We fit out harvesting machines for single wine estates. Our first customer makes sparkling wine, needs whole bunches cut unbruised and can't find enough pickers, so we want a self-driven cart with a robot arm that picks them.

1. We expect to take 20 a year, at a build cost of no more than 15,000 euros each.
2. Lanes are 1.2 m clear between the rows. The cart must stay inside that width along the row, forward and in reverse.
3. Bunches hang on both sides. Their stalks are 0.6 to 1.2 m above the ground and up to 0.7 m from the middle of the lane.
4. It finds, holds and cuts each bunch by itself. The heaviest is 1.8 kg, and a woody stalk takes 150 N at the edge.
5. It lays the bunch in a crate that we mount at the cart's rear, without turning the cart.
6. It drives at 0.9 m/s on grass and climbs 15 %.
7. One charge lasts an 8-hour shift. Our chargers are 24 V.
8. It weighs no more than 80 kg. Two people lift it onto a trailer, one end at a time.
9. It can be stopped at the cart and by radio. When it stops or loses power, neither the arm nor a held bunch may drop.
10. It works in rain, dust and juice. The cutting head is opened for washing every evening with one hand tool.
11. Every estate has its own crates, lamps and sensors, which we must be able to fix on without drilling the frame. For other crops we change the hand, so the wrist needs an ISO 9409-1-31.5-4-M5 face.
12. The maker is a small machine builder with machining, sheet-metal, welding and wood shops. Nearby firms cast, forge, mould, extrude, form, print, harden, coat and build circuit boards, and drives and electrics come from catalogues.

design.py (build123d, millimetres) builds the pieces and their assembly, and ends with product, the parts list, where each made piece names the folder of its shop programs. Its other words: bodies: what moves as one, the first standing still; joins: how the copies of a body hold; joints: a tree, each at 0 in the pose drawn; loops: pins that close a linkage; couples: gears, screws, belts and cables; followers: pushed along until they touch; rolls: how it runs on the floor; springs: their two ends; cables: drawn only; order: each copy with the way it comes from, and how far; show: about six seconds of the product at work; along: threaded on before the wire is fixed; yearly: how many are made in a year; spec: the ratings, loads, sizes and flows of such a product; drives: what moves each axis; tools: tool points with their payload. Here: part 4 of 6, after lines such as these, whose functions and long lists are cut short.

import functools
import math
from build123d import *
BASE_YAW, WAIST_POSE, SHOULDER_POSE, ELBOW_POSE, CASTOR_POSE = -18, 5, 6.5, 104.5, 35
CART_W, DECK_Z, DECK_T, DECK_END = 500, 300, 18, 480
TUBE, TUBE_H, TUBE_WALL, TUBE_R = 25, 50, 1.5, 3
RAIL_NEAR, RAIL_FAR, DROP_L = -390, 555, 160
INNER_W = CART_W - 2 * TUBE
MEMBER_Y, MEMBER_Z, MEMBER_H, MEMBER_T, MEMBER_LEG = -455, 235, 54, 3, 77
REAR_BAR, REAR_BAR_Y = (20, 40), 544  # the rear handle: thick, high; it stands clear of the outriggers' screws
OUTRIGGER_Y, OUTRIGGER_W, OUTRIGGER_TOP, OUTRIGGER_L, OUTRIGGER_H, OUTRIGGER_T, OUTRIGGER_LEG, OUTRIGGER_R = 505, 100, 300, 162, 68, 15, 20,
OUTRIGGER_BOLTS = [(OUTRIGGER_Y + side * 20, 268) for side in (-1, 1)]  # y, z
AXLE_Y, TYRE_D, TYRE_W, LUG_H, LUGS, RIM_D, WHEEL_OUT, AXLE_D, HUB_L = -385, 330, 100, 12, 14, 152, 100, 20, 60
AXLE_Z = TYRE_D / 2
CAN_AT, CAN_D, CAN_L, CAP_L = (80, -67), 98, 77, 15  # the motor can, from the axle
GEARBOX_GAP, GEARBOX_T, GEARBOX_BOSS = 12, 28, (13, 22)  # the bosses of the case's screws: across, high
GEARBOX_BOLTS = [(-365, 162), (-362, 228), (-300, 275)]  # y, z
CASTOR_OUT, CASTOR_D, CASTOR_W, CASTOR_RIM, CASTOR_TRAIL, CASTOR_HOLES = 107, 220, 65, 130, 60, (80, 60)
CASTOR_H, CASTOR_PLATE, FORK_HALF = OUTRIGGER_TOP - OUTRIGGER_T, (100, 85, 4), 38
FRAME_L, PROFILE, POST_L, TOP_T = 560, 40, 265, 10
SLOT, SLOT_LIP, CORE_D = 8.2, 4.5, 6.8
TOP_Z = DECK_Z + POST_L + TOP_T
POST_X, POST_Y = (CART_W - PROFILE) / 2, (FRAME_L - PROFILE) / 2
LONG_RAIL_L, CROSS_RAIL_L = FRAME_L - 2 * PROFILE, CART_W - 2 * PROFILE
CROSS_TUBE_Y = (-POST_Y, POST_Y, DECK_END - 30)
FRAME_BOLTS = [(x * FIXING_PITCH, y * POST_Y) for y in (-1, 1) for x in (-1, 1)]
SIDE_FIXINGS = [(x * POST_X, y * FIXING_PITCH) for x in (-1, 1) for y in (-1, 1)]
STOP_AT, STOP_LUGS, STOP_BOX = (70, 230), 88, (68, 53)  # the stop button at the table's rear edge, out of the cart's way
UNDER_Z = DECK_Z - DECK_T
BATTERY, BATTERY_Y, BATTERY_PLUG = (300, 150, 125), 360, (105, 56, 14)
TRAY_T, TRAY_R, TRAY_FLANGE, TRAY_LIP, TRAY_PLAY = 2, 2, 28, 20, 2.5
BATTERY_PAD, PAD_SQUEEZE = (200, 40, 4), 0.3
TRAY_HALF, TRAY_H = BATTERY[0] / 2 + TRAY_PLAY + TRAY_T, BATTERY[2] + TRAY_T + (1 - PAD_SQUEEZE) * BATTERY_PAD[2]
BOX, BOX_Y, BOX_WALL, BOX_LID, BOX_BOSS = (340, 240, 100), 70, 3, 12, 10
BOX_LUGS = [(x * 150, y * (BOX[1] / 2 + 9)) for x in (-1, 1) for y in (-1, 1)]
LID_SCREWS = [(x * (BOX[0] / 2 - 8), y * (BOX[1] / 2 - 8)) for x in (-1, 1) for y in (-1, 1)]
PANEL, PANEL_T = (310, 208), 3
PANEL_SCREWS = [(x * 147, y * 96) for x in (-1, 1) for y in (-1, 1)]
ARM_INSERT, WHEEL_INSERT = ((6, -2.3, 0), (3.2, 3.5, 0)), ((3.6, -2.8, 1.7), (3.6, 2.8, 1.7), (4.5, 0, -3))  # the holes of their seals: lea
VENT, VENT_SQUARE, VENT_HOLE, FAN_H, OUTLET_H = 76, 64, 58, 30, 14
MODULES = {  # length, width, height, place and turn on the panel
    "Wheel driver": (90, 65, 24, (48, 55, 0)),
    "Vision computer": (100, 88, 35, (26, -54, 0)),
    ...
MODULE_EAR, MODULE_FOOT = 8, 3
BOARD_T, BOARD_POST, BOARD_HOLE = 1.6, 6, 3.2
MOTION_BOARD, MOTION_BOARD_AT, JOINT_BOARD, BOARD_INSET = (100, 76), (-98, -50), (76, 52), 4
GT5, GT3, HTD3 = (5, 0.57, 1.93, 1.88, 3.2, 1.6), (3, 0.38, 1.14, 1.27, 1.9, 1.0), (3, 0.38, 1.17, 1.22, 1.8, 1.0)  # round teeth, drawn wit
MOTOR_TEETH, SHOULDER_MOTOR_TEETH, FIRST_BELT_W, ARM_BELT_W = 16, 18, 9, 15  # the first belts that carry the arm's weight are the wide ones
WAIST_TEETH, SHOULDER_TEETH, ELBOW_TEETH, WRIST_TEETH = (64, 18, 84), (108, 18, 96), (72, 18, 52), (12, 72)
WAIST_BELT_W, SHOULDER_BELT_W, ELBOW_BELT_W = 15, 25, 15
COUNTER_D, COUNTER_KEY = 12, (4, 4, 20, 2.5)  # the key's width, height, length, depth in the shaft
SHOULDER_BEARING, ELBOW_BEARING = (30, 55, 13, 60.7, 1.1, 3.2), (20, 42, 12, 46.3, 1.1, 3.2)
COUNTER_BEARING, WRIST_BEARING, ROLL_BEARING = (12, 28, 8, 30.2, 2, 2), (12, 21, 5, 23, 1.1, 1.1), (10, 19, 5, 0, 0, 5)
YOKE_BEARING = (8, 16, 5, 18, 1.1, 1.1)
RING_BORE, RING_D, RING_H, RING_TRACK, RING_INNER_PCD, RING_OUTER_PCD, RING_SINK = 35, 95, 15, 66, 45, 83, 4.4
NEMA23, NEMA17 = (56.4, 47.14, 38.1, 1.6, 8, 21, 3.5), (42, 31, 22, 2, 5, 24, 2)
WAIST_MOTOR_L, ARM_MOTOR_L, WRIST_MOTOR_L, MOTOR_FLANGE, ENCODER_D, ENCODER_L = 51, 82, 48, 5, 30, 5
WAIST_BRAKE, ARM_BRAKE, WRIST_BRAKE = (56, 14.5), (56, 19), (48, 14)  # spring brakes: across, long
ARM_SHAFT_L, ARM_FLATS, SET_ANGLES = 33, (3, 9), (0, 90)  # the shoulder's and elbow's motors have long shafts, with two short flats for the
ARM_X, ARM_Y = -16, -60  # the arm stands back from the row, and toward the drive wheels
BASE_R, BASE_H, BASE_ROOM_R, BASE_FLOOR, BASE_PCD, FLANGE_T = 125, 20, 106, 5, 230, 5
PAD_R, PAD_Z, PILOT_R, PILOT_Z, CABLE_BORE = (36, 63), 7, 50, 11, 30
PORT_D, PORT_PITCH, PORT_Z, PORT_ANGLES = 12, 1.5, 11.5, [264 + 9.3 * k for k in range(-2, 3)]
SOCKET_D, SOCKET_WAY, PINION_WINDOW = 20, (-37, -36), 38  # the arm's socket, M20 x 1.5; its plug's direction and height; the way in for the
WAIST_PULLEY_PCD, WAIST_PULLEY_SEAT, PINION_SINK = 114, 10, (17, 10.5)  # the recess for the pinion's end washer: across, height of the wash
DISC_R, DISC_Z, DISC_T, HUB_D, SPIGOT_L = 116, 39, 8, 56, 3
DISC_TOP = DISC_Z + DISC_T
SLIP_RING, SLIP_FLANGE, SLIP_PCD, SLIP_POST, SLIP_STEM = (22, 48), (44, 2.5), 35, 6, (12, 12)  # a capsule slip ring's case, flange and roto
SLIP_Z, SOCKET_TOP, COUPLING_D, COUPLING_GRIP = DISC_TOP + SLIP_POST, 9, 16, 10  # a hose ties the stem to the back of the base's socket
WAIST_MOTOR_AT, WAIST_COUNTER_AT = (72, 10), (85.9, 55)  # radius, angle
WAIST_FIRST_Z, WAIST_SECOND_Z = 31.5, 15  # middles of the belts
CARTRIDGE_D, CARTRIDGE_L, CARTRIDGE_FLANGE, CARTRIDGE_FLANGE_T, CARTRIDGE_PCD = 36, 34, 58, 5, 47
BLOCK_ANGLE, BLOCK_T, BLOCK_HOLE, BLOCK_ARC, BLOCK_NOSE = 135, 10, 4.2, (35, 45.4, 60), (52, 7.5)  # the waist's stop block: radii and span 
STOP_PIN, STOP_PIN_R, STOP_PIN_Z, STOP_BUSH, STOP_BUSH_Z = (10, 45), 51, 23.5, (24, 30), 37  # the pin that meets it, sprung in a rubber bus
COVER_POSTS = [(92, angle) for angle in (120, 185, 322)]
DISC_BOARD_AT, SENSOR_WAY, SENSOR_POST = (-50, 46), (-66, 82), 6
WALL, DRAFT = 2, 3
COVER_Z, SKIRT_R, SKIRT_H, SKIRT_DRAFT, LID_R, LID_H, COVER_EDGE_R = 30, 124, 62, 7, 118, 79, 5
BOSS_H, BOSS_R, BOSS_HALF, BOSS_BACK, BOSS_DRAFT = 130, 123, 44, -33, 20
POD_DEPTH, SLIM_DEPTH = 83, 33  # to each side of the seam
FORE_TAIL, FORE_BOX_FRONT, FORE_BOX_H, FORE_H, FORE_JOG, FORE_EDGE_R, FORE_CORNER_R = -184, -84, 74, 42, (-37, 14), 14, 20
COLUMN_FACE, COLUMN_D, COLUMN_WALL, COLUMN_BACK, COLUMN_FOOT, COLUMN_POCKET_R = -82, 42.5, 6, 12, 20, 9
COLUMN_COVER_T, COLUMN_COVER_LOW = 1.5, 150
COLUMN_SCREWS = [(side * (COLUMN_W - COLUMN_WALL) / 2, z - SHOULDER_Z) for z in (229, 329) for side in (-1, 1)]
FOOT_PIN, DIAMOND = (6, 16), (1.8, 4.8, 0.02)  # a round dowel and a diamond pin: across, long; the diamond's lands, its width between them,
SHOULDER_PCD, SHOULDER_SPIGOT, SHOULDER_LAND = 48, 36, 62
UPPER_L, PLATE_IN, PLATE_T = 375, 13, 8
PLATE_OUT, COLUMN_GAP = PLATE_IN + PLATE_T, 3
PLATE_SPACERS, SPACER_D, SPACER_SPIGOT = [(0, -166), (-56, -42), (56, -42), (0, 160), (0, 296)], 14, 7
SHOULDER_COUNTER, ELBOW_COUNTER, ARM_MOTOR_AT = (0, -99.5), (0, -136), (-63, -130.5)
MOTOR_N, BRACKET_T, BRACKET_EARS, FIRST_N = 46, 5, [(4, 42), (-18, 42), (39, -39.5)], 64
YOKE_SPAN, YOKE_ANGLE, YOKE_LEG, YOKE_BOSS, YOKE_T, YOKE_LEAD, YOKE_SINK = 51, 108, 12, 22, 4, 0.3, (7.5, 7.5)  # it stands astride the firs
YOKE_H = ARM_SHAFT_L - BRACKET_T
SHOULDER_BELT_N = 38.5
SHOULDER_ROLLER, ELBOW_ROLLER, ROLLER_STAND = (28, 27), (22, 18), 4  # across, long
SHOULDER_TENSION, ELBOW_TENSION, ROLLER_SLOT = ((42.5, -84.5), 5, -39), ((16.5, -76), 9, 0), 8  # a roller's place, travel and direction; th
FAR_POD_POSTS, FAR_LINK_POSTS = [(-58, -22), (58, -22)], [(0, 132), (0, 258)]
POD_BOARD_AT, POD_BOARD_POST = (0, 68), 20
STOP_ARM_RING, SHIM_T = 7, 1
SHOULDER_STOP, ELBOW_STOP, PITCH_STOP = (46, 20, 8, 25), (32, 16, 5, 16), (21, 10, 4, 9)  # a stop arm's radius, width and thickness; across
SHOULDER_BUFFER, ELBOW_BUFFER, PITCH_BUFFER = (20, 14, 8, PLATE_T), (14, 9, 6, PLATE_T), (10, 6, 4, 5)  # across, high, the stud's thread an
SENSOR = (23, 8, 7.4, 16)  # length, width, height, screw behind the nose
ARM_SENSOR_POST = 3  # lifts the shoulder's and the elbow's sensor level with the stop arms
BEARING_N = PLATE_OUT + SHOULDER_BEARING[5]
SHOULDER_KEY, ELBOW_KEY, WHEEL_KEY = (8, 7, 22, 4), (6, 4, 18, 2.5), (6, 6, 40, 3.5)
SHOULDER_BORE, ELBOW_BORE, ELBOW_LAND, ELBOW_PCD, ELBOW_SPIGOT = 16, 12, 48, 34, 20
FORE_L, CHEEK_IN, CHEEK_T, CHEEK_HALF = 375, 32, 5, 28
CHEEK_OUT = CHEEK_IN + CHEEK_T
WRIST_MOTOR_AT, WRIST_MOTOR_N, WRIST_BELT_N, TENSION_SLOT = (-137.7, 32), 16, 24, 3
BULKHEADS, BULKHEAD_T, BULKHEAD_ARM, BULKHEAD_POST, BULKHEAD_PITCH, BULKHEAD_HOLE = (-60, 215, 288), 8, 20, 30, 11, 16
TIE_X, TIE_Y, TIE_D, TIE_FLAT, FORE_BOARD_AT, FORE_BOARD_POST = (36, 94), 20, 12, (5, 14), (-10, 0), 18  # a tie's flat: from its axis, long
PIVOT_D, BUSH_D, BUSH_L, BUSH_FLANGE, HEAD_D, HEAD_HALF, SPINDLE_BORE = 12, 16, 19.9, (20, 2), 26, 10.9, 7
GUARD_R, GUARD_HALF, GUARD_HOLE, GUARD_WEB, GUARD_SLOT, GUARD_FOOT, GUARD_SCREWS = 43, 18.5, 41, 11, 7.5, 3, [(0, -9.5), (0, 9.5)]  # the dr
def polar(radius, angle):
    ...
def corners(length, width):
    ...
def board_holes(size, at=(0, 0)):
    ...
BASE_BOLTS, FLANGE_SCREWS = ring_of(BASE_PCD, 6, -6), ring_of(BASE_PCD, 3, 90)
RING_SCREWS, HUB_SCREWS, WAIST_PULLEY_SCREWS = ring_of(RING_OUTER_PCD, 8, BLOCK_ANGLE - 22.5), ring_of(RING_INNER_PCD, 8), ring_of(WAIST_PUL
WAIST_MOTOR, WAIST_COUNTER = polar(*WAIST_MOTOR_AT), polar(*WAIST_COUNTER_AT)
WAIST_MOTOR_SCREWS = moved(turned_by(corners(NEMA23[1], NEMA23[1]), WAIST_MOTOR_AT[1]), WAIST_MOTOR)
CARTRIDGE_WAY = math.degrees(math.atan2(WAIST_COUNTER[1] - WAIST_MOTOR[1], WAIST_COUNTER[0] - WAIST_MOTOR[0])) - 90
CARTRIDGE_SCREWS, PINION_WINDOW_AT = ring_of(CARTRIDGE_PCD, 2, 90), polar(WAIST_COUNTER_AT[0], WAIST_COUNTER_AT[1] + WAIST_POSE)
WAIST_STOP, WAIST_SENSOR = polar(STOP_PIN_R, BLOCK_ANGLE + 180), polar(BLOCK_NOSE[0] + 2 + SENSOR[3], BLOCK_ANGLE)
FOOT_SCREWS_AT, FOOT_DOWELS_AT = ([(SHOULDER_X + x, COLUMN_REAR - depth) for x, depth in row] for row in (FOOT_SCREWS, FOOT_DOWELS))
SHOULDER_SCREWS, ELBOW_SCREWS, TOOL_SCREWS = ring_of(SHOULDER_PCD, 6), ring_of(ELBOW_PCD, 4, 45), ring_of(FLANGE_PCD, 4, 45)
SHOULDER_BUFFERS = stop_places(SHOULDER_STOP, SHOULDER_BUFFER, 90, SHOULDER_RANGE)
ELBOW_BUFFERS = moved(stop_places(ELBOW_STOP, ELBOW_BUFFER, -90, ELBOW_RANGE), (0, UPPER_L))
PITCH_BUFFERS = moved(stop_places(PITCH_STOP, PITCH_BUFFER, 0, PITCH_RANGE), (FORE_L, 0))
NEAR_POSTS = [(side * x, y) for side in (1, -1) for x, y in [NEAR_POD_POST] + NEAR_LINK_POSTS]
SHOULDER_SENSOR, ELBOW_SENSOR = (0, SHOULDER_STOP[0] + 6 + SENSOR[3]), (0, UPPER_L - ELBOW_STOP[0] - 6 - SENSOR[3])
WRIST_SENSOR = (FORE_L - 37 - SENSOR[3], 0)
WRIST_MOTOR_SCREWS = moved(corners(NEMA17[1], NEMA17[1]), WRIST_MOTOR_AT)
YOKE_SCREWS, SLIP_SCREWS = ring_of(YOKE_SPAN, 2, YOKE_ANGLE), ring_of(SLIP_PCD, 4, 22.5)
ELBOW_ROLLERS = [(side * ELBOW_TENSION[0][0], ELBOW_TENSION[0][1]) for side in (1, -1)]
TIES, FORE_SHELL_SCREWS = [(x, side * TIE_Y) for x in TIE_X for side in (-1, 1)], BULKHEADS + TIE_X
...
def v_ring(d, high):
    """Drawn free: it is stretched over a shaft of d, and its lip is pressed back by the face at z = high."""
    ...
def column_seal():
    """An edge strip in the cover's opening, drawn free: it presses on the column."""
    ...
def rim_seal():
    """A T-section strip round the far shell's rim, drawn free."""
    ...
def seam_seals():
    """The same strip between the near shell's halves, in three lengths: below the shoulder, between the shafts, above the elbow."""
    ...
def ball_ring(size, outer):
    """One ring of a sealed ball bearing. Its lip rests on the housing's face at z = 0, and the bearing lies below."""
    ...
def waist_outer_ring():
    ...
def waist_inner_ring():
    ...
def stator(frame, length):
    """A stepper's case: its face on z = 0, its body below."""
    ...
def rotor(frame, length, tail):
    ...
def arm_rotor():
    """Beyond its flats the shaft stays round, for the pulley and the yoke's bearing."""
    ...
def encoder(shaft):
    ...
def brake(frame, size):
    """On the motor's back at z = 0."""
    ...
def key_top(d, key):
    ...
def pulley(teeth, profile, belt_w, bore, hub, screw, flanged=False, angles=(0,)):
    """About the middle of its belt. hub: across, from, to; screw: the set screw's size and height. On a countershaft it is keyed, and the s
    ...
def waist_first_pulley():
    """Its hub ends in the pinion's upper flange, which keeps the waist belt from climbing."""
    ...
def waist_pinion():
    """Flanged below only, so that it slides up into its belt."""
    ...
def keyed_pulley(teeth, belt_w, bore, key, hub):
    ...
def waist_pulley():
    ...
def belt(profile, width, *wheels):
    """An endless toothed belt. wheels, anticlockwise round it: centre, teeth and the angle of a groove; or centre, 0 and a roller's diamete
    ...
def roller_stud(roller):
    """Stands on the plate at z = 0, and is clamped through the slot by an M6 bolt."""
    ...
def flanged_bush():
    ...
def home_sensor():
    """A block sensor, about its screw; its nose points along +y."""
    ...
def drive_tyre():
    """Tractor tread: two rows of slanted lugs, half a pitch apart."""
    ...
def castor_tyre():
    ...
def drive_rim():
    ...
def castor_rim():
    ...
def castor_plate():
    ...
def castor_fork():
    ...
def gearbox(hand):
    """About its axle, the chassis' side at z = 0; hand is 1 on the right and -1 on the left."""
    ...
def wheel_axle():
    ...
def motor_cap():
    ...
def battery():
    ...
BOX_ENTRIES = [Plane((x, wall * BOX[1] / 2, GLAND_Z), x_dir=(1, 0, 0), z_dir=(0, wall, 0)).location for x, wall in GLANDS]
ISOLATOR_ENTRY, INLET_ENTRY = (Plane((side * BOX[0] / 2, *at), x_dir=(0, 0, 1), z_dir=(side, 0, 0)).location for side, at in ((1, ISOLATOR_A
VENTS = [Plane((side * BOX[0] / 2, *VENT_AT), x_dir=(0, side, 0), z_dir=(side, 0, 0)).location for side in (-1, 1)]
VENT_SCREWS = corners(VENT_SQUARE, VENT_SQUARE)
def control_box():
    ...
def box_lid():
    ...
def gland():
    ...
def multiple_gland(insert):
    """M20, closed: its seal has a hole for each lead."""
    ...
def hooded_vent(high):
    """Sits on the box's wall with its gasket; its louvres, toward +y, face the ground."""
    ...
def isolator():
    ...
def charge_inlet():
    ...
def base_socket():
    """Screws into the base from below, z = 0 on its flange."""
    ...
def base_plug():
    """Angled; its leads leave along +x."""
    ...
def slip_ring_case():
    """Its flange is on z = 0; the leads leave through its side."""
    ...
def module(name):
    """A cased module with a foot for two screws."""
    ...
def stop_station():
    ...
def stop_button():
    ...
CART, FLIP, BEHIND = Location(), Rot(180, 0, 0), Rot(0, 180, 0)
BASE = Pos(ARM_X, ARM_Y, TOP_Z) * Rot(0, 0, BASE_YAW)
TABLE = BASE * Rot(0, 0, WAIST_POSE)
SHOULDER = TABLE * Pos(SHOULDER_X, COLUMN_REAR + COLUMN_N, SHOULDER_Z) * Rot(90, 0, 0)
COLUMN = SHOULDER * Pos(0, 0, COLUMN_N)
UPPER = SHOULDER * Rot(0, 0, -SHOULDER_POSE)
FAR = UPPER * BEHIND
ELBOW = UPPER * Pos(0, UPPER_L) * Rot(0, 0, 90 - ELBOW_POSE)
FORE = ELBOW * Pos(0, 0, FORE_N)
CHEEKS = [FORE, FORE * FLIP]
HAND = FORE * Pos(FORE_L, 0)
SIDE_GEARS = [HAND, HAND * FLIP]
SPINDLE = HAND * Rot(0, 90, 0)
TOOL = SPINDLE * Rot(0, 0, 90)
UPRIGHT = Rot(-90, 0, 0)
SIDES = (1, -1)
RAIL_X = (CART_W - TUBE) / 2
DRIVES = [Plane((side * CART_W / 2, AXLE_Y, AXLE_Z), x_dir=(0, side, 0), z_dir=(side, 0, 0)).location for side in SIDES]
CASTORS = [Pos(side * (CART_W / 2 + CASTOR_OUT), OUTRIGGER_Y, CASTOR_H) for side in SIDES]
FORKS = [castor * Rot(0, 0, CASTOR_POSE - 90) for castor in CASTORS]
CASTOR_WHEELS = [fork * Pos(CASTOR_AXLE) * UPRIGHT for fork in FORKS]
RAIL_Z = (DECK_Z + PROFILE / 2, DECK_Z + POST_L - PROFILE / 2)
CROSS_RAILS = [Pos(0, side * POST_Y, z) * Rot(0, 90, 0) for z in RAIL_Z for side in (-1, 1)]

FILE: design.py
LONG_RAILS = [Pos(side * POST_X, 0, z) * Rot(90, 0, 0) for z in RAIL_Z for side in (-1, 1)]
STOP = Pos(*STOP_AT, TOP_Z)
PACK = Pos(0, BATTERY_Y, UNDER_Z - TRAY_H)
CONTROL = Pos(0, BOX_Y, UNDER_Z) * FLIP
PANEL_TOP = BOX_BOSS + PANEL_T

WAIST_DRIVE = TABLE * Pos(*WAIST_MOTOR, DISC_TOP) * FLIP
WAIST_LAY = TABLE * Pos(WAIST_COUNTER)
WAIST_SLIDE = WAIST_LAY * Rot(0, 0, CARTRIDGE_WAY)
SHOULDER_DRIVE, ELBOW_DRIVE = ARM_DRIVES = [side * Pos(*ARM_MOTOR_AT, MOTOR_N) for side in (FAR, UPPER)]
SHOULDER_LAY, ELBOW_LAY = UPPER * Pos(SHOULDER_COUNTER), UPPER * Pos(ELBOW_COUNTER)
ROLLERS = [UPPER * Pos(*SHOULDER_TENSION[0], PLATE_OUT), *[UPPER * Pos(x, y, -PLATE_IN) for x, y in ELBOW_ROLLERS]]

YOKES = [drive * Pos(0, 0, BRACKET_T) * Rot(0, 0, YOKE_ANGLE) for drive in ARM_DRIVES]
TIE_PLACES = [FORE * Pos(x, y) * Rot(0, 0, math.copysign(90, y)) for x, y in TIES]
WRIST_DRIVES = [cheek * Pos(*WRIST_MOTOR_AT, WRIST_MOTOR_N) for cheek in CHEEKS]
MOTOR_PULLEYS = [WAIST_DRIVE * Pos(0, 0, DISC_TOP - WAIST_FIRST_Z)] + [drive * Pos(0, 0, FIRST_N - MOTOR_N) for drive in ARM_DRIVES]
WRIST_PINIONS = [drive * Pos(0, 0, WRIST_BELT_N - WRIST_MOTOR_N) for drive in WRIST_DRIVES]
FIRST_PULLEYS = [WAIST_LAY * Pos(0, 0, WAIST_FIRST_Z), SHOULDER_LAY * Pos(0, 0, -FIRST_N), ELBOW_LAY * Pos(0, 0, FIRST_N)]
PINIONS = [WAIST_LAY * Pos(0, 0, WAIST_SECOND_Z), SHOULDER_LAY * Pos(0, 0, SHOULDER_BELT_N), ELBOW_LAY]
COUNTER_SEATS = ([WAIST_LAY * Pos(0, 0, DISC_Z + CARTRIDGE_L), WAIST_LAY * Pos(0, 0, DISC_Z) * FLIP]
                 + [side * Pos(*lay, PLATE_OUT) for lay in (SHOULDER_COUNTER, ELBOW_COUNTER) for side in (UPPER, FAR)])
BOARDS = [(TABLE * Pos(*DISC_BOARD_AT, DISC_TOP), BOARD_POST), (FAR * Pos(*POD_BOARD_AT, PLATE_OUT), POD_BOARD_POST), (FORE * Pos(*FORE_BOARD_AT, CHEEK_IN) * FLIP, FORE_BOARD_POST)]
SENSORS = ([TABLE * Pos(*WAIST_SENSOR, DISC_Z - SENSOR_POST) * Rot(0, 0, BLOCK_ANGLE - 90) * FLIP,
            FAR * Pos(*SHOULDER_SENSOR, PLATE_OUT + ARM_SENSOR_POST) * Rot(0, 0, 180), FAR * Pos(*ELBOW_SENSOR, PLATE_OUT + ARM_SENSOR_POST)]
           + [cheek * Pos(*WRIST_SENSOR, CHEEK_IN) * Rot(0, 0, 90) * FLIP for cheek in CHEEKS])

MOTOR_HUB, MOTOR_SET, ARM_MOTOR_HUB, ARM_MOTOR_SET = (18, -12.5, -5), (4, -9), (18, -15.5, -8), (4, -12)
WRIST_HUB, WRIST_SET = (13, 5, 13), (3, 9.5)
KEYED_HUB, KEYED_NOSE, KEY_TOP, FIRST_SETS = 22, 17, key_top(COUNTER_D, COUNTER_KEY), (0, 10.5, -10.5)
BRACKET_POST, WRIST_POST = MOTOR_N - PLATE_OUT, CHEEK_IN - WRIST_MOTOR_N
ELBOW_HUB_END, PINION_HUB_END = BEARING_N - ELBOW_BEARING[2], COUNTER_N - COUNTER_BEARING[2]
COVER_POST, POD_POST, SLIM_POST = COVER_Z + LID_H - WALL - DISC_TOP, POD_DEPTH - WALL - PLATE_OUT, SLIM_DEPTH - WALL - PLATE_OUT
TIE_POST, COUPLING_Z = BULKHEAD_HALF - TIE_Y - TIE_FLAT[0], (SOCKET_TOP + SLIP_STEM[1] - COUPLING_GRIP, SLIP_Z - SLIP_STEM[1] + COUPLING_GRIP)


def on(frame, points, z, turn=CART):
    return [frame * Pos(x, y, z) * turn for x, y in points]


def radially(frame, radius, z=0):
    """A set screw's place, its top at this radius."""
    return frame * facing((radius, 0, z), (1, 0, 0))


def behind_wall(entry):
    """A lock nut's place inside the control box."""
    return CONTROL * entry * Pos(0, 0, -BOX_WALL) * FLIP


def keyed(d, key, z):
    """A key in its shaft's keyway."""
    return Pos(d / 2 - key[3], 0, z) * Rot(0, 90, 0) * parallel_key(key)


def on_panel(name):
    x, y, turn = MODULES[name][3]
    return CONTROL * Pos(x, y, PANEL_TOP) * Rot(0, 0, turn) * module(name)


def first_belt(width, motor, motor_teeth, lay, teeth):
    return belt(GT3, width, (motor, motor_teeth, 0), (lay, teeth, 0))


def first_pulley(teeth, width, low, high, screw):
    return pulley(teeth, GT3, width, COUNTER_D, (KEYED_HUB, low, high, KEYED_NOSE), (4, screw))


def pinion(teeth, belt_w, low, high):
    return pulley(teeth, GT5, belt_w, COUNTER_D, (KEYED_HUB, low, high, KEYED_NOSE), (4, 0), True)


if __name__ == "__main__":
    rail, drop, tube, outrigger, post = make_side_rail(), make_drop_tube(), make_cross_tube(), make_outrigger(), make_post()
    crush, cross_rail, long_rail, joint_board = make_crush_sleeve(), make_cross_rail(), make_long_rail(), make_joint_board()
    spacer, bracket, cheek_plate, bulkhead, tie = make_plate_spacer(), make_motor_bracket(), make_forearm_plate(), make_bulkhead(), make_forearm_tie()
    doubler, yoke = make_rail_doubler(), make_motor_yoke()
    wrist_belt = belt(HTD3, FIRST_BELT_W, (WRIST_MOTOR_AT, WRIST_TEETH[0], 0), ((FORE_L, 0), WRIST_TEETH[1], 0))
    assembly = Compound(children=[
        *[Pos(side * RAIL_X, RAIL_NEAR, DECK_Z - TUBE_H / 2) * Rot(0, 0, 90) * rail for side in SIDES],  # Side rail
        *[Plane((side * RAIL_X, RAIL_NEAR + TUBE_H / 2, DECK_Z), (0, 0, -1), (0, -1, 0)).location * drop for side in SIDES],  # Drop tube
        *[Plane((side * INNER_W / 2, y, DECK_Z - TUBE_H / 2), (0, 1, 0), (-side, 0, 0)).location * doubler for side in SIDES for y in CROSS_TUBE_Y],  # Rail doubler
        *[Pos(0, y, UNDER_Z - TUBE / 2) * tube for y in CROSS_TUBE_Y],  # Cross tube
        Pos(0, MEMBER_Y, MEMBER_Z) * make_cross_member(),  # Cross member-1
        Pos(0, REAR_BAR_Y, DECK_Z - TUBE_H / 2) * make_rear_bar(),  # Rear bar-1
        *[facing((side * RAIL_X, y, z), (1, 0, 0)) * crush for side in SIDES for y, z in GEARBOX_BOLTS + OUTRIGGER_BOLTS],  # Crush sleeve
        *[Pos(side * RAIL_X, RAIL_FAR, DECK_Z - TUBE_H / 2) * UPRIGHT * tube_plug() for side in SIDES],  # Tube plug
        *[Pos(side * RAIL_X, RAIL_NEAR + TUBE_H / 2, DECK_Z - DROP_L) * FLIP * tube_plug() for side in SIDES],  # Tube plug
        DRIVES[0] * gearbox(1),  # Right gearbox-1
        DRIVES[1] * gearbox(-1),  # Left gearbox-1
        *[drive * Pos(side * CAN_AT[0], CAN_AT[1], GEARBOX_GAP - CAN_L) * sleeve(0, CAN_D, CAN_L) for drive, side in zip(DRIVES, SIDES)],  # Wheel motor
        *[drive * Pos(side * CAN_AT[0], CAN_AT[1], GEARBOX_GAP - CAN_L - CAP_L) * motor_cap() for drive, side in zip(DRIVES, SIDES)],  # Wheel brake cap
        *[drive * wheel_axle() for drive in DRIVES],  # Axle
        *[facing((side * INNER_W / 2, y, z), (-side, 0, 0)) * cap_screw(8, 40) for side in SIDES for y, z in GEARBOX_BOLTS + OUTRIGGER_BOLTS],  # Chassis screw
        *[drive * keyed(AXLE_D, WHEEL_KEY, WHEEL_OUT) for drive in DRIVES],  # Wheel key
        *[drive * Pos(0, 0, WHEEL_OUT) * drive_rim() for drive in DRIVES],  # Drive rim
        *[Pos(side * (CART_W / 2 + WHEEL_OUT), AXLE_Y, AXLE_Z) * Rot(0, -90, 0) * drive_tyre() for side in SIDES],  # Drive tyre
        *[drive * Pos(0, 0, WHEEL_OUT + HUB_L / 2) * sleeve(8.4, 30, 2) for drive in DRIVES],  # Wheel washer
        *[drive * Pos(0, 0, WHEEL_OUT + HUB_L / 2 + 2) * cap_screw(8, 20) for drive in DRIVES],  # Wheel screw
        *[Pos(side * CART_W / 2, OUTRIGGER_Y, OUTRIGGER_TOP) * Rot(0, 0, 90 - 90 * side) * outrigger for side in SIDES],  # Outrigger
        *[castor * castor_plate() for castor in CASTORS],  # Castor plate
        *[fork * castor_fork() for fork in FORKS],  # Castor fork
        *[wheel * castor_rim() for wheel in CASTOR_WHEELS],  # Castor rim
        *[wheel * castor_tyre() for wheel in CASTOR_WHEELS],  # Castor tyre
        *[place * hexagon_bolt(8, 25) for castor in CASTORS for place in on(castor, corners(*CASTOR_HOLES), -CASTOR_PLATE[2], FLIP)],  # Castor bolt

        Pos(0, 0, UNDER_Z) * make_deck(),  # Deck-1
        *[place * post for place in on(CART, corners(2 * POST_X, 2 * POST_Y), DECK_Z)],  # Post
        *[place * cross_rail for place in CROSS_RAILS],  # Cross rail
        *[place * long_rail for place in LONG_RAILS],  # Long rail
        *[place * end * Pos(0, 0, CROSS_RAIL_L / 2 + SLOT_LIP) * button_screw(8, 20) for place in CROSS_RAILS for end in (CART, FLIP)],  # Rail screw
        *[place * end * Pos(0, 0, LONG_RAIL_L / 2 + SLOT_LIP) * button_screw(8, 20) for place in LONG_RAILS for end in (CART, FLIP)],  # Rail screw
        *[place * slot_nut() for place in on(CART, FRAME_BOLTS, DECK_Z + SLOT_LIP, FLIP)],  # Slot nut
        *[place * slot_nut() for place in on(CART, FRAME_BOLTS, TOP_Z - TOP_T - SLOT_LIP)],  # Slot nut
        *[place * slot_nut() for place in on(CART, SIDE_FIXINGS, TOP_Z - TOP_T - SLOT_LIP, Rot(0, 0, 90))],  # Slot nut
        *[place * cap_screw(6, 30) for place in on(CART, FRAME_BOLTS, UNDER_Z - TUBE_WALL, FLIP)],  # Frame screw
        Pos(0, 0, TOP_Z - TOP_T) * make_top_plate(),  # Top plate-1
        *[place * sunk_screw(6, 20) for place in on(CART, FRAME_BOLTS + SIDE_FIXINGS, TOP_Z)],  # Top screw
        STOP * stop_station(),  # Stop station-1
        STOP * stop_button(),  # Stop button-1
        *[place * button_screw(6, 10) for place in on(CART, STOP_SCREWS, TOP_Z + 2)],  # Station screw

        PACK * make_battery_tray(),  # Battery tray-1
        PACK * Pos(0, 0, TRAY_T) * battery(),  # Battery-1
        PACK * Pos(0, 0, TRAY_H - BATTERY_PAD[2]) * make_battery_pad(),  # Battery pad-1
        *[place * sunk_screw(6, 30) for place in on(CART, TRAY_BOLTS, DECK_Z)],  # Tray bolt
        *[place * lock_nut() for place in on(CART, TRAY_BOLTS, UNDER_Z - TRAY_T, FLIP)],  # Tray nut
        *[place * wood_screw() for place in on(CONTROL, BOX_LUGS, BOX_WALL)],  # Deck screw
        CONTROL * control_box(),  # Control box-1
        CONTROL * Pos(0, 0, BOX[2]) * FLIP * box_lid(),  # Box lid-1
        *[place * cap_screw(4, 20) for place in on(CONTROL, LID_SCREWS, BOX[2])],  # Lid screw
        CONTROL * BOX_ENTRIES[0] * multiple_gland(ARM_INSERT),  # Arm gland-1
        *[CONTROL * entry * multiple_gland(WHEEL_INSERT) for entry in BOX_ENTRIES[1:3]],  # Wheel gland
        *[CONTROL * entry * gland() for entry in BOX_ENTRIES[3:]],  # Cable gland
        CONTROL * ISOLATOR_ENTRY * isolator(),  # Isolator-1
        CONTROL * INLET_ENTRY * charge_inlet(),  # Charge inlet-1
        *[behind_wall(entry) * panel_nut(16) for entry in BOX_ENTRIES[3:]],  # Gland nut
        *[behind_wall(entry) * panel_nut(20) for entry in BOX_ENTRIES[:3] + [INLET_ENTRY]],  # Entry nut
        behind_wall(ISOLATOR_ENTRY) * panel_nut(25),  # Isolator nut-1
        CONTROL * VENTS[0] * hooded_vent(FAN_H),  # Filter fan-1
        CONTROL * VENTS[1] * hooded_vent(OUTLET_H),  # Outlet filter-1
        *[place * cap_screw(4, 10) for vent in VENTS for place in on(CONTROL * vent, VENT_SCREWS, -BOX_WALL, FLIP)],  # Vent screw
        CONTROL * Pos(0, 0, BOX_BOSS) * make_control_panel(),  # Control panel-1
        *[place * cap_screw(4, 10) for place in on(CONTROL, PANEL_SCREWS, PANEL_TOP)],  # Panel screw
        on_panel("Wheel driver"),  # Wheel driver-1
        on_panel("Vision computer"),  # Vision computer-1
        on_panel("Contactor"),  # Contactor-1
        on_panel("Radio stop"),  # Radio stop-1
        on_panel("Converter"),  # Converter-1
        on_panel("Main fuse"),  # Main fuse-1
        on_panel("Branch fuses"),  # Branch fuses-1
        on_panel("Return bar"),  # Return bar-1
        on_panel("Arm terminals"),  # Arm terminals-1
        on_panel("Brake relay"),  # Brake relay-1
        on_panel("Brake chopper"),  # Brake chopper-1
        on_panel("Braking resistor"),  # Braking resistor-1
        *[place * cap_screw(3, 6) for place in on(CONTROL, MODULE_SCREWS, PANEL_TOP + MODULE_FOOT)],  # Module screw
        CONTROL * Pos(*MOTION_BOARD_AT, PANEL_TOP + BOARD_POST) * make_motion_board(),  # Motion board-1
        *[frame * Pos(0, 0, high) * joint_board for frame, high in BOARDS],  # Joint board
        *[place * sleeve(3.2, 6, BOARD_POST) for place in on(CONTROL, board_holes(MOTION_BOARD, MOTION_BOARD_AT), PANEL_TOP)],  # Board spacer
        *[place * sleeve(3.2, 6, BOARD_POST) for place in on(BOARDS[0][0], board_holes(JOINT_BOARD), 0)],  # Board spacer
        *[place * sleeve(3.2, 6, POD_BOARD_POST) for place in on(BOARDS[1][0], board_holes(JOINT_BOARD), 0)],  # Pod board spacer
        *[place * sleeve(3.2, 6, FORE_BOARD_POST) for place in on(BOARDS[2][0], board_holes(JOINT_BOARD), 0)],  # Forearm board spacer
        *[place * cap_screw(3, 12) for place in on(CONTROL, board_holes(MOTION_BOARD, MOTION_BOARD_AT), PANEL_TOP + BOARD_POST + BOARD_T)],  # Board screw
        *[place * cap_screw(3, 12) for place in on(BOARDS[0][0], board_holes(JOINT_BOARD), BOARD_POST + BOARD_T)],  # Board screw
        *[place * cap_screw(3, 25) for place in on(BOARDS[2][0], board_holes(JOINT_BOARD), FORE_BOARD_POST + BOARD_T)],  # Forearm board screw
        *[place * cap_screw(3, 30) for place in on(BOARDS[1][0], board_holes(JOINT_BOARD), POD_BOARD_POST + BOARD_T)],  # Pod board screw
        *[place * home_sensor() for place in SENSORS[:3]],  # Home sensor
        *[place * home_sensor() for place in SENSORS[3:]],  # Wrist sensor
        *[place * Pos(0, 0, SENSOR[2]) * button_screw(3, 12) for place in SENSORS[3:]],  # Sensor screw
        *[place * Pos(0, 0, -ARM_SENSOR_POST) * sleeve(3.2, 6, ARM_SENSOR_POST) for place in SENSORS[1:3]],  # Arm sensor spacer
        *[place * Pos(0, 0, SENSOR[2]) * button_screw(3, 16) for place in SENSORS[1:3]],  # Arm sensor screw
        SENSORS[0] * Pos(0, 0, -SENSOR_POST) * sleeve(3.2, 6, SENSOR_POST),  # Waist sensor spacer-1
        SENSORS[0] * Pos(0, 0, SENSOR[2]) * button_screw(3, 20),  # Waist sensor screw-1

        BASE * make_base(),  # Base-1
        BASE * base_socket(),  # Base socket-1
        Pos(ARM_X, ARM_Y, TOP_Z) * Rot(0, 0, SOCKET_WAY[0]) * base_plug(),  # Base plug-1
        *[place * sleeve(8.4, 16, 1.6) for place in on(BASE, BASE_BOLTS, -TOP_T, FLIP)],  # Base washer
        *[place * cap_screw(8, 25) for place in on(BASE, BASE_BOLTS, -TOP_T - 1.6, FLIP)],  # Base screw
        *[BASE * facing((*polar(BASE_R - 0.2, angle), PORT_Z), polar(1, angle)) * set_screw(PORT_D, 10) for angle in PORT_ANGLES],  # Port plug
        BASE * Pos(0, 0, BASE_H) * make_base_flange(),  # Base flange-1
        *[place * sunk_screw(4, 12) for place in on(BASE, FLANGE_SCREWS, BASE_H + FLANGE_T)],  # Flange screw
        BASE * Pos(0, 0, WAIST_SECOND_Z) * waist_pulley(),  # Waist pulley-1
        BASE * Pos(0, 0, PAD_Z) * waist_outer_ring(),  # Waist outer ring-1
        TABLE * Pos(0, 0, PAD_Z) * waist_inner_ring(),  # Waist inner ring-1
        *[place * cap_screw(4, 16) for place in on(BASE, WAIST_PULLEY_SCREWS, PAD_Z + WAIST_PULLEY_SEAT)],  # Ring screw
        *[place * cap_screw(4, 16) for place in on(BASE, RING_SCREWS[2:], PAD_Z + RING_H - RING_SINK)],  # Ring screw
        BASE * Pos(0, 0, PAD_Z + RING_H) * Rot(0, 0, BLOCK_ANGLE) * make_stop_block(),  # Stop block-1
        *[place * cap_screw(4, 30) for place in on(BASE, RING_SCREWS[:2], PAD_Z + RING_H + BLOCK_T)],  # Stop block screw
        TABLE * make_waist_hub(),  # Waist hub-1
        TABLE * Pos(0, 0, DISC_Z) * make_turntable(),  # Turntable-1
        *[place * cap_screw(4, 35) for place in on(TABLE, HUB_SCREWS, DISC_TOP)],  # Hub screw
        TABLE * Pos(0, 0, SLIP_Z) * slip_ring_case(),  # Slip ring-1
        BASE * Pos(0, 0, SLIP_Z - SLIP_STEM[1]) * sleeve(0, SLIP_STEM[0], SLIP_STEM[1] + SLIP_RING[1] - 3.5),  # Slip ring rotor-1
        BASE * Pos(0, 0, COUPLING_Z[0]) * sleeve(SLIP_STEM[0] - 0.5, COUPLING_D, COUPLING_Z[1] - COUPLING_Z[0]),  # Rotor coupling-1
        *[place * sleeve(3.2, 6, SLIP_POST) for place in on(TABLE, SLIP_SCREWS, DISC_TOP)],  # Slip ring spacer
        *[place * cap_screw(3, 16) for place in on(TABLE, SLIP_SCREWS, SLIP_Z + SLIP_FLANGE[1])],  # Slip ring screw
        TABLE * Pos(*WAIST_STOP, STOP_BUSH_Z) * sleeve(STOP_PIN[0] - 0.03, *STOP_BUSH),  # Stop bush-1
        TABLE * Pos(*WAIST_STOP, STOP_PIN_Z) * sleeve(0, *STOP_PIN),  # Stop pin-1
        WAIST_SLIDE * Pos(0, 0, DISC_Z) * make_waist_cartridge(),  # Waist cartridge-1
        *[place * sleeve(5.3, 10, 1) for place in on(WAIST_SLIDE, CARTRIDGE_SCREWS, DISC_TOP + CARTRIDGE_FLANGE_T)],  # Cartridge washer
        *[place * cap_screw(5, 14) for place in on(WAIST_SLIDE, CARTRIDGE_SCREWS, DISC_TOP + CARTRIDGE_FLANGE_T + 1)],  # Cartridge screw
        *[place * cap_screw(4, 12) for place in on(TABLE, WAIST_MOTOR_SCREWS, DISC_TOP + MOTOR_FLANGE)],  # Turntable screw
        WAIST_LAY * make_waist_countershaft(),  # Waist countershaft-1
        WAIST_DRIVE * Rot(0, 0, -WAIST_MOTOR_AT[1]) * stator(NEMA23, WAIST_MOTOR_L),  # Waist motor-1
        WAIST_DRIVE * rotor(NEMA23, WAIST_MOTOR_L, WAIST_BRAKE[1] + 3),  # Waist rotor-1
        WAIST_DRIVE * Pos(0, 0, -WAIST_MOTOR_L) * brake(NEMA23, WAIST_BRAKE),  # Waist brake-1
        WAIST_DRIVE * Pos(0, 0, -WAIST_MOTOR_L - WAIST_BRAKE[1]) * encoder(NEMA23[4]),  # Waist encoder-1
        FIRST_PULLEYS[0] * waist_first_pulley(),  # Waist first pulley-1
        PINIONS[0] * waist_pinion(),  # Waist pinion-1
        WAIST_LAY * Pos(0, 0, PINION_SINK[1]) * FLIP * sleeve(4.3, 16, 1.2),  # End washer-1
        WAIST_LAY * Pos(0, 0, PINION_SINK[1] - 1.2) * FLIP * button_screw(4, 8),  # End screw-1
        TABLE * Pos(0, 0, WAIST_FIRST_Z) * first_belt(FIRST_BELT_W, WAIST_MOTOR, MOTOR_TEETH, WAIST_COUNTER, WAIST_TEETH[0]),  # Waist first belt-1
        TABLE * Pos(0, 0, WAIST_SECOND_Z) * belt(GT5, WAIST_BELT_W, (WAIST_COUNTER, WAIST_TEETH[1], 0), ((0, 0), WAIST_TEETH[2], -WAIST_POSE)),  # Waist belt-1
        *[TABLE * Pos(*polar(*where), DISC_TOP) * standoff(COVER_POST) for where in COVER_POSTS],  # Cover standoff
        TABLE * Pos(0, 0, COVER_Z) * make_turntable_cover(),  # Turntable cover-1
        TABLE * Pos(0, 0, COVER_Z + BOSS_H) * column_seal(),  # Column seal-1
        *[TABLE * Pos(*polar(*where), COVER_Z + LID_H) * button_screw(4, 8) for where in COVER_POSTS],  # Shell screw
        COLUMN * make_column(),  # Column-1
        TABLE * Pos(*FOOT_DOWELS_AT[0], DISC_TOP - DOWEL_IN_DISC) * sleeve(0, *FOOT_PIN),  # Column dowel-1
        TABLE * Pos(*FOOT_DOWELS_AT[1], DISC_TOP - DOWEL_IN_DISC) * diamond_pin(),  # Diamond pin-1
        *[place * cap_screw(6, 20) for place in on(TABLE, FOOT_SCREWS_AT, DISC_Z, FLIP)],  # Column screw
        COLUMN * Pos(0, 0, COLUMN_D) * make_column_cover(),  # Column cover-1
        *[place * button_screw(3, 8) for place in on(COLUMN, COLUMN_SCREWS, COLUMN_D + COLUMN_COVER_T)],  # Column cover screw

        SHOULDER * make_shoulder_shaft(),  # Shoulder shaft-1
        *[place * cap_screw(6, 25) for place in on(COLUMN, SHOULDER_SCREWS, COLUMN_BACK)],  # Shoulder screw
        SHOULDER * keyed(SHOULDER_BEARING[0], SHOULDER_KEY, SHOULDER_KEY_N),  # Shoulder key-1
        SHOULDER * Pos(0, 0, SHOULDER_BELT_N) * keyed_pulley(SHOULDER_TEETH[2], SHOULDER_BELT_W, SHOULDER_BEARING[0], SHOULDER_KEY, (48, BEARING_N - SHOULDER_BELT_N, SHOULDER_SHAFT[1][0][1] - SHOULDER_BELT_N, 38)),  # Shoulder pulley-1
        SHOULDER * Pos(0, 0, POD_DEPTH - WALL - 7) * v_ring(SHOULDER_LAND, 7),  # Shoulder seal-1

        SHOULDER * Pos(0, 0, SHOULDER_SHAFT[0] - 1) * liner(SHOULDER_BORE, 138),  # Shoulder liner-1
        SHOULDER * make_shoulder_sleeve(),  # Shoulder sleeve-1
        *[side * Pos(0, 0, PLATE_OUT) * ball_ring(SHOULDER_BEARING, False) for side in (UPPER, FAR)],  # Shoulder inner ring
        *[side * Pos(0, 0, PLATE_OUT) * ball_ring(SHOULDER_BEARING, True) for side in (UPPER, FAR)],  # Shoulder outer ring
        SHOULDER * Pos(0, 0, STOP_ARM_N) * sleeve(SHOULDER_BEARING[0] + 0.1, 37, SHIM_T),  # Shoulder shim-1
        SHOULDER * Pos(0, 0, STOP_ARM_N - SHOULDER_STOP[2]) * make_shoulder_stop_arm(),  # Shoulder stop arm-1
        SHOULDER * Pos(0, 0, STOP_ARM_N - SHOULDER_STOP[2]) * FLIP * slotted_nut(SHOULDER_BEARING[0], 45, 7),  # Shoulder nut-1
        UPPER * Pos(0, 0, PLATE_IN) * make_near_arm_plate(),  # Near arm plate-1
        FAR * Pos(0, 0, PLATE_IN) * make_far_arm_plate(),  # Far arm plate-1
        *[place * spacer for place in on(UPPER, PLATE_SPACERS, 0)],  # Plate spacer
        *[place * sleeve(5.3, 10, 1) for side in (UPPER, FAR) for place in on(side, PLATE_SPACERS, PLATE_OUT)],  # Plate washer
        *[place * button_screw(5, 16) for side in (UPPER, FAR) for place in on(side, PLATE_SPACERS, PLATE_OUT + 1)],  # Plate screw
        *[place * buffer(SHOULDER_BUFFER) for place in on(FAR, SHOULDER_BUFFERS, PLATE_OUT)],  # Shoulder buffer
        *[place * buffer(ELBOW_BUFFER) for place in on(FAR, ELBOW_BUFFERS, PLATE_OUT)],  # Elbow buffer
        *[seat * ball_ring(COUNTER_BEARING, False) for seat in COUNTER_SEATS],  # Countershaft inner ring
        *[seat * ball_ring(COUNTER_BEARING, True) for seat in COUNTER_SEATS],  # Countershaft outer ring
        SHOULDER_LAY * make_shoulder_countershaft(),  # Shoulder countershaft-1
        ELBOW_LAY * make_elbow_countershaft(),  # Elbow countershaft-1
        FIRST_PULLEYS[1] * first_pulley(SHOULDER_TEETH[0], ARM_BELT_W, -8, 18, FIRST_SETS[1]),  # Shoulder first pulley-1
        FIRST_PULLEYS[2] * first_pulley(ELBOW_TEETH[0], ARM_BELT_W, -18, 8, FIRST_SETS[2]),  # Elbow first pulley-1
        PINIONS[1] * pinion(SHOULDER_TEETH[1], SHOULDER_BELT_W, COUNTER_N - SHOULDER_BELT_N, 0),  # Shoulder pinion-1
        PINIONS[2] * pinion(ELBOW_TEETH[1], ELBOW_BELT_W, SHIM_T - PINION_HUB_END, PINION_HUB_END),  # Elbow pinion-1
        PINIONS[2] * Pos(0, 0, -PINION_HUB_END) * sleeve(COUNTER_D + 0.1, KEYED_NOSE, SHIM_T),  # Pinion shim pack-1
        *[lay * keyed(COUNTER_D, COUNTER_KEY, z) for lay, keys in ((WAIST_LAY, WAIST_KEYS), (SHOULDER_LAY, SHOULDER_KEYS), (ELBOW_LAY, ELBOW_KEYS)) for z in keys],  # Pulley key
        *[radially(place, KEY_TOP + 4, z) * set_screw(4, 4) for place, z in zip(FIRST_PULLEYS + PINIONS[1:], FIRST_SETS + (0, 0))],  # Pulley set screw
        *[drive * stator(NEMA23, ARM_MOTOR_L) for drive in ARM_DRIVES],  # Arm motor
        *[drive * arm_rotor() for drive in ARM_DRIVES],  # Arm rotor
        *[drive * Pos(0, 0, -ARM_MOTOR_L) * brake(NEMA23, ARM_BRAKE) for drive in ARM_DRIVES],  # Arm brake
        *[drive * Pos(0, 0, -ARM_MOTOR_L - ARM_BRAKE[1]) * encoder(NEMA23[4]) for drive in ARM_DRIVES],  # Arm encoder
        MOTOR_PULLEYS[0] * pulley(MOTOR_TEETH, GT3, FIRST_BELT_W, NEMA23[4], MOTOR_HUB, MOTOR_SET, True),  # Waist motor pulley-1
        MOTOR_PULLEYS[1] * pulley(SHOULDER_MOTOR_TEETH, GT3, ARM_BELT_W, NEMA23[4], ARM_MOTOR_HUB, ARM_MOTOR_SET, True, SET_ANGLES),  # Shoulder motor pulley-1
        MOTOR_PULLEYS[2] * pulley(MOTOR_TEETH, GT3, ARM_BELT_W, NEMA23[4], ARM_MOTOR_HUB, ARM_MOTOR_SET, True, SET_ANGLES),  # Elbow motor pulley-1
        *[radially(place, NEMA23[6] + 5, MOTOR_SET[1]) * set_screw(4, 5) for place in MOTOR_PULLEYS[:1]],  # Motor set screw
        *[radially(place * Rot(0, 0, angle), NEMA23[6] + 5, ARM_MOTOR_SET[1]) * set_screw(4, 5) for place in MOTOR_PULLEYS[1:] for angle in SET_ANGLES],  # Motor set screw
        *[drive * bracket for drive in ARM_DRIVES],  # Motor bracket
        *[place * cap_screw(5, 10) for drive in ARM_DRIVES for place in on(drive, corners(NEMA23[1], NEMA23[1]), -MOTOR_FLANGE, FLIP)],  # Motor screw
        *[place * sleeve(5.3, 10, BRACKET_POST) for drive in ARM_DRIVES for place in on(drive, BRACKET_EARS, -BRACKET_POST)],  # Bracket spacer
        *[place * sleeve(5.3, 10, 1) for drive in ARM_DRIVES for place in on(drive, BRACKET_EARS, BRACKET_T)],  # Bracket washer
        *[place * button_screw(5, 40) for drive in ARM_DRIVES for place in on(drive, BRACKET_EARS, BRACKET_T + 1)],  # Bracket screw
        *[place * yoke for place in YOKES],  # Motor yoke
        *[place * Pos(0, 0, YOKE_H - YOKE_T) * FLIP * ball_ring(YOKE_BEARING, False) for place in YOKES],  # Yoke inner ring
        *[place * Pos(0, 0, YOKE_H - YOKE_T) * FLIP * ball_ring(YOKE_BEARING, True) for place in YOKES],  # Yoke outer ring
        *[place * cap_screw(4, 25) for frame in YOKES for place in on(frame, YOKE_LEGS, YOKE_H - YOKE_SINK[1])],  # Yoke screw
        FAR * Pos(0, 0, FIRST_N) * first_belt(ARM_BELT_W, ARM_MOTOR_AT, SHOULDER_MOTOR_TEETH, SHOULDER_COUNTER, SHOULDER_TEETH[0]),  # Shoulder first belt-1
        UPPER * Pos(0, 0, FIRST_N) * first_belt(ARM_BELT_W, ARM_MOTOR_AT, MOTOR_TEETH, ELBOW_COUNTER, ELBOW_TEETH[0]),  # Elbow first belt-1
        UPPER * Pos(0, 0, SHOULDER_BELT_N) * belt(GT5, SHOULDER_BELT_W, (SHOULDER_COUNTER, SHOULDER_TEETH[1], 0), (SHOULDER_TENSION[0], 0, -SHOULDER_ROLLER[0]), ((0, 0), SHOULDER_TEETH[2], SHOULDER_POSE)),  # Shoulder belt-1
        UPPER * belt(GT5, ELBOW_BELT_W, (ELBOW_COUNTER, ELBOW_TEETH[1], 0), (ELBOW_ROLLERS[0], 0, ELBOW_ROLLER[0]), ((0, UPPER_L), ELBOW_TEETH[2], 90 - ELBOW_POSE), (ELBOW_ROLLERS[1], 0, ELBOW_ROLLER[0])),  # Elbow belt-1
        ROLLERS[0] * roller_stud(SHOULDER_ROLLER),  # Shoulder roller stud-1
        ROLLERS[0] * Pos(0, 0, ROLLER_STAND) * sleeve(10.1, *SHOULDER_ROLLER),  # Shoulder roller-1
        *[roller * roller_stud(ELBOW_ROLLER) for roller in ROLLERS[1:]],  # Elbow roller stud
        *[roller * Pos(0, 0, ROLLER_STAND) * sleeve(10.1, *ELBOW_ROLLER) for roller in ROLLERS[1:]],  # Elbow roller
        *[roller * Pos(0, 0, -PLATE_T) * FLIP * sleeve(6.4, 12, 1.6) for roller in ROLLERS],  # Roller washer
        *[roller * Pos(0, 0, -PLATE_T - 1.6) * FLIP * hexagon_bolt(6, 20) for roller in ROLLERS],  # Roller bolt
        *[place * bonding_post(POD_POST) for place in on(UPPER, NEAR_POSTS[::3], PLATE_OUT)],  # Pod post
        *[place * bonding_post(SLIM_POST) for place in on(UPPER, NEAR_POSTS[1:3] + NEAR_POSTS[4:], PLATE_OUT)],  # Link post
        *[place * cap_screw(4, 14) for place in on(UPPER, NEAR_POSTS, PLATE_IN, FLIP)],  # Post screw
        *[place * standoff(POD_POST) for place in on(FAR, FAR_POD_POSTS, PLATE_OUT)],  # Pod standoff
        *[place * standoff(SLIM_POST) for place in on(FAR, FAR_LINK_POSTS, PLATE_OUT)],  # Link standoff
        UPPER * make_right_arm_shell(),  # Right arm shell-1
        UPPER * make_left_arm_shell(),  # Left arm shell-1
        UPPER * seam_seals()[0],  # Pod seal-1
        UPPER * seam_seals()[1],  # Link seal-1
        UPPER * seam_seals()[2],  # Head seal-1
        FAR * rim_seal(),  # Rim seal-1
        FAR * make_far_arm_shell(),  # Far arm shell-1
        *[place * button_screw(4, 8) for place in on(FAR, FAR_POD_POSTS, POD_DEPTH) + on(FAR, FAR_LINK_POSTS, SLIM_DEPTH)],  # Shell screw

        ELBOW * make_elbow_shaft(),  # Elbow shaft-1
        ELBOW * Pos(0, 0, ELBOW_SHAFT[0] - 1) * liner(ELBOW_BORE, 103),  # Elbow liner-1
        ELBOW * keyed(ELBOW_BEARING[0], ELBOW_KEY, 0),  # Elbow key-1
        ELBOW * keyed_pulley(ELBOW_TEETH[2], ELBOW_BELT_W, ELBOW_BEARING[0], ELBOW_KEY, (34, SHIM_T - ELBOW_HUB_END, ELBOW_HUB_END, 27)),  # Elbow pulley-1
        ELBOW * Pos(0, 0, -ELBOW_HUB_END) * sleeve(ELBOW_BEARING[0] + 0.1, 26, SHIM_T),  # Elbow shim pack-1
        ELBOW * Pos(0, 0, SLIM_DEPTH - WALL - 5.5) * v_ring(ELBOW_LAND, 5.5),  # Elbow seal-1
        *[side * Pos(0, UPPER_L, PLATE_OUT) * ball_ring(ELBOW_BEARING, False) for side in (UPPER, FAR)],  # Elbow inner ring
        *[side * Pos(0, UPPER_L, PLATE_OUT) * ball_ring(ELBOW_BEARING, True) for side in (UPPER, FAR)],  # Elbow outer ring
        ELBOW * Pos(0, 0, STOP_ARM_N) * sleeve(ELBOW_BEARING[0] + 0.1, 26, SHIM_T),  # Elbow shim-1
        ELBOW * Pos(0, 0, STOP_ARM_N - ELBOW_STOP[2]) * make_elbow_stop_arm(),  # Elbow stop arm-1
        ELBOW * Pos(0, 0, STOP_ARM_N - ELBOW_STOP[2]) * FLIP * slotted_nut(ELBOW_BEARING[0], 32, 6),  # Elbow nut-1
        *[cheek * Pos(0, 0, CHEEK_IN) * cheek_plate for cheek in CHEEKS],  # Forearm plate
        *[place * sunk_screw(5, 16) for place in on(FORE, ELBOW_SCREWS, -CHEEK_IN)],  # Elbow screw
        *[FORE * Pos(x - BULKHEAD_T / 2, 0) * Rot(0, 90, 0) * bulkhead for x in BULKHEADS],  # Bulkhead
        *[FORE * Pos(x - 5, 0) * Rot(0, 90, 0) * liner(BULKHEAD_HOLE, 10) for x in BULKHEADS],  # Bulkhead liner
        *[place * tie for place in TIE_PLACES],  # Forearm tie
        *[radially(place, TIE_FLAT[0]) * standoff(TIE_POST) for place in TIE_PLACES],  # Tie standoff
        *[place * button_screw(5, 16) for cheek in CHEEKS for place in on(cheek, TIES, CHEEK_OUT)],  # Tie screw
        *[place * button_screw(4, 12) for cheek in CHEEKS for place in on(cheek, BULKHEAD_SCREWS, CHEEK_OUT)],  # Bulkhead screw
        *[drive * stator(NEMA17, WRIST_MOTOR_L) for drive in WRIST_DRIVES],  # Wrist motor
        *[drive * rotor(NEMA17, WRIST_MOTOR_L, WRIST_BRAKE[1] + 3) for drive in WRIST_DRIVES],  # Wrist rotor
        *[drive * Pos(0, 0, -WRIST_MOTOR_L) * brake(NEMA17, WRIST_BRAKE) for drive in WRIST_DRIVES],  # Wrist brake
        *[drive * Pos(0, 0, -WRIST_MOTOR_L - WRIST_BRAKE[1]) * encoder(NEMA17[4]) for drive in WRIST_DRIVES],  # Wrist encoder
        *[place * sleeve(3.2, 6, WRIST_POST) for cheek in CHEEKS for place in on(cheek, WRIST_MOTOR_SCREWS, WRIST_MOTOR_N)],  # Wrist motor spacer
        *[place * cap_screw(3, 25) for cheek in CHEEKS for place in on(cheek, WRIST_MOTOR_SCREWS, CHEEK_OUT)],  # Wrist motor screw
        *[place * pulley(WRIST_TEETH[0], HTD3, FIRST_BELT_W, NEMA17[4], WRIST_HUB, WRIST_SET, True) for place in WRIST_PINIONS],  # Wrist pinion
        *[radially(place, NEMA17[6] + 3, WRIST_SET[1]) * set_screw(3, 3) for place in WRIST_PINIONS],  # Wrist set screw
        *[cheek * Pos(0, 0, WRIST_BELT_N) * wrist_belt for cheek in CHEEKS],  # Wrist belt
        *[gear * Pos(0, 0, CHEEK_IN) * FLIP * ball_ring(WRIST_BEARING, False) for gear in SIDE_GEARS],  # Wrist inner ring
        *[gear * Pos(0, 0, CHEEK_IN) * FLIP * ball_ring(WRIST_BEARING, True) for gear in SIDE_GEARS],  # Wrist outer ring
        FORE * UPRIGHT * make_upper_forearm_shell(),  # Upper forearm shell-1
        FORE * FLIP * UPRIGHT * make_lower_forearm_shell(),  # Lower forearm shell-1
        *[cheek * Pos(x, FORE_H) * UPRIGHT * button_screw(4, 8) for cheek in CHEEKS for x in FORE_SHELL_SCREWS],  # Shell screw

        HAND * make_cross_shaft(),  # Cross shaft-1
        HAND * Pos(0, 0, PITCH_ARM_N) * make_pitch_stop_arm(),  # Pitch stop arm-1
        HAND * Pos(0, 0, PITCH_ARM_N + PITCH_STOP[2]) * sleeve(4.3, 16, 1.2),  # End washer-2
        HAND * Pos(0, 0, PITCH_ARM_N + PITCH_STOP[2] + 1.2) * button_screw(4, 8),  # End screw-2
        *[place * buffer(PITCH_BUFFER) for place in on(FORE, PITCH_BUFFERS, CHEEK_OUT)],  # Pitch buffer
        HAND * make_gear_guard(),  # Gear guard-1
        *[place * button_screw(3, 8) for place in on(SPINDLE, GUARD_SCREWS, -HEAD_HALF - GUARD_FOOT, FLIP)],  # Guard screw
        SPINDLE * make_roll_spindle(),  # Roll spindle-1
        SPINDLE * Pos(0, 0, -HEAD_HALF - 1) * liner(SPINDLE_BORE, 66),  # Spindle liner-1
        *[gear * flanged_bush() for gear in SIDE_GEARS + [TOOL]],  # Gear bush
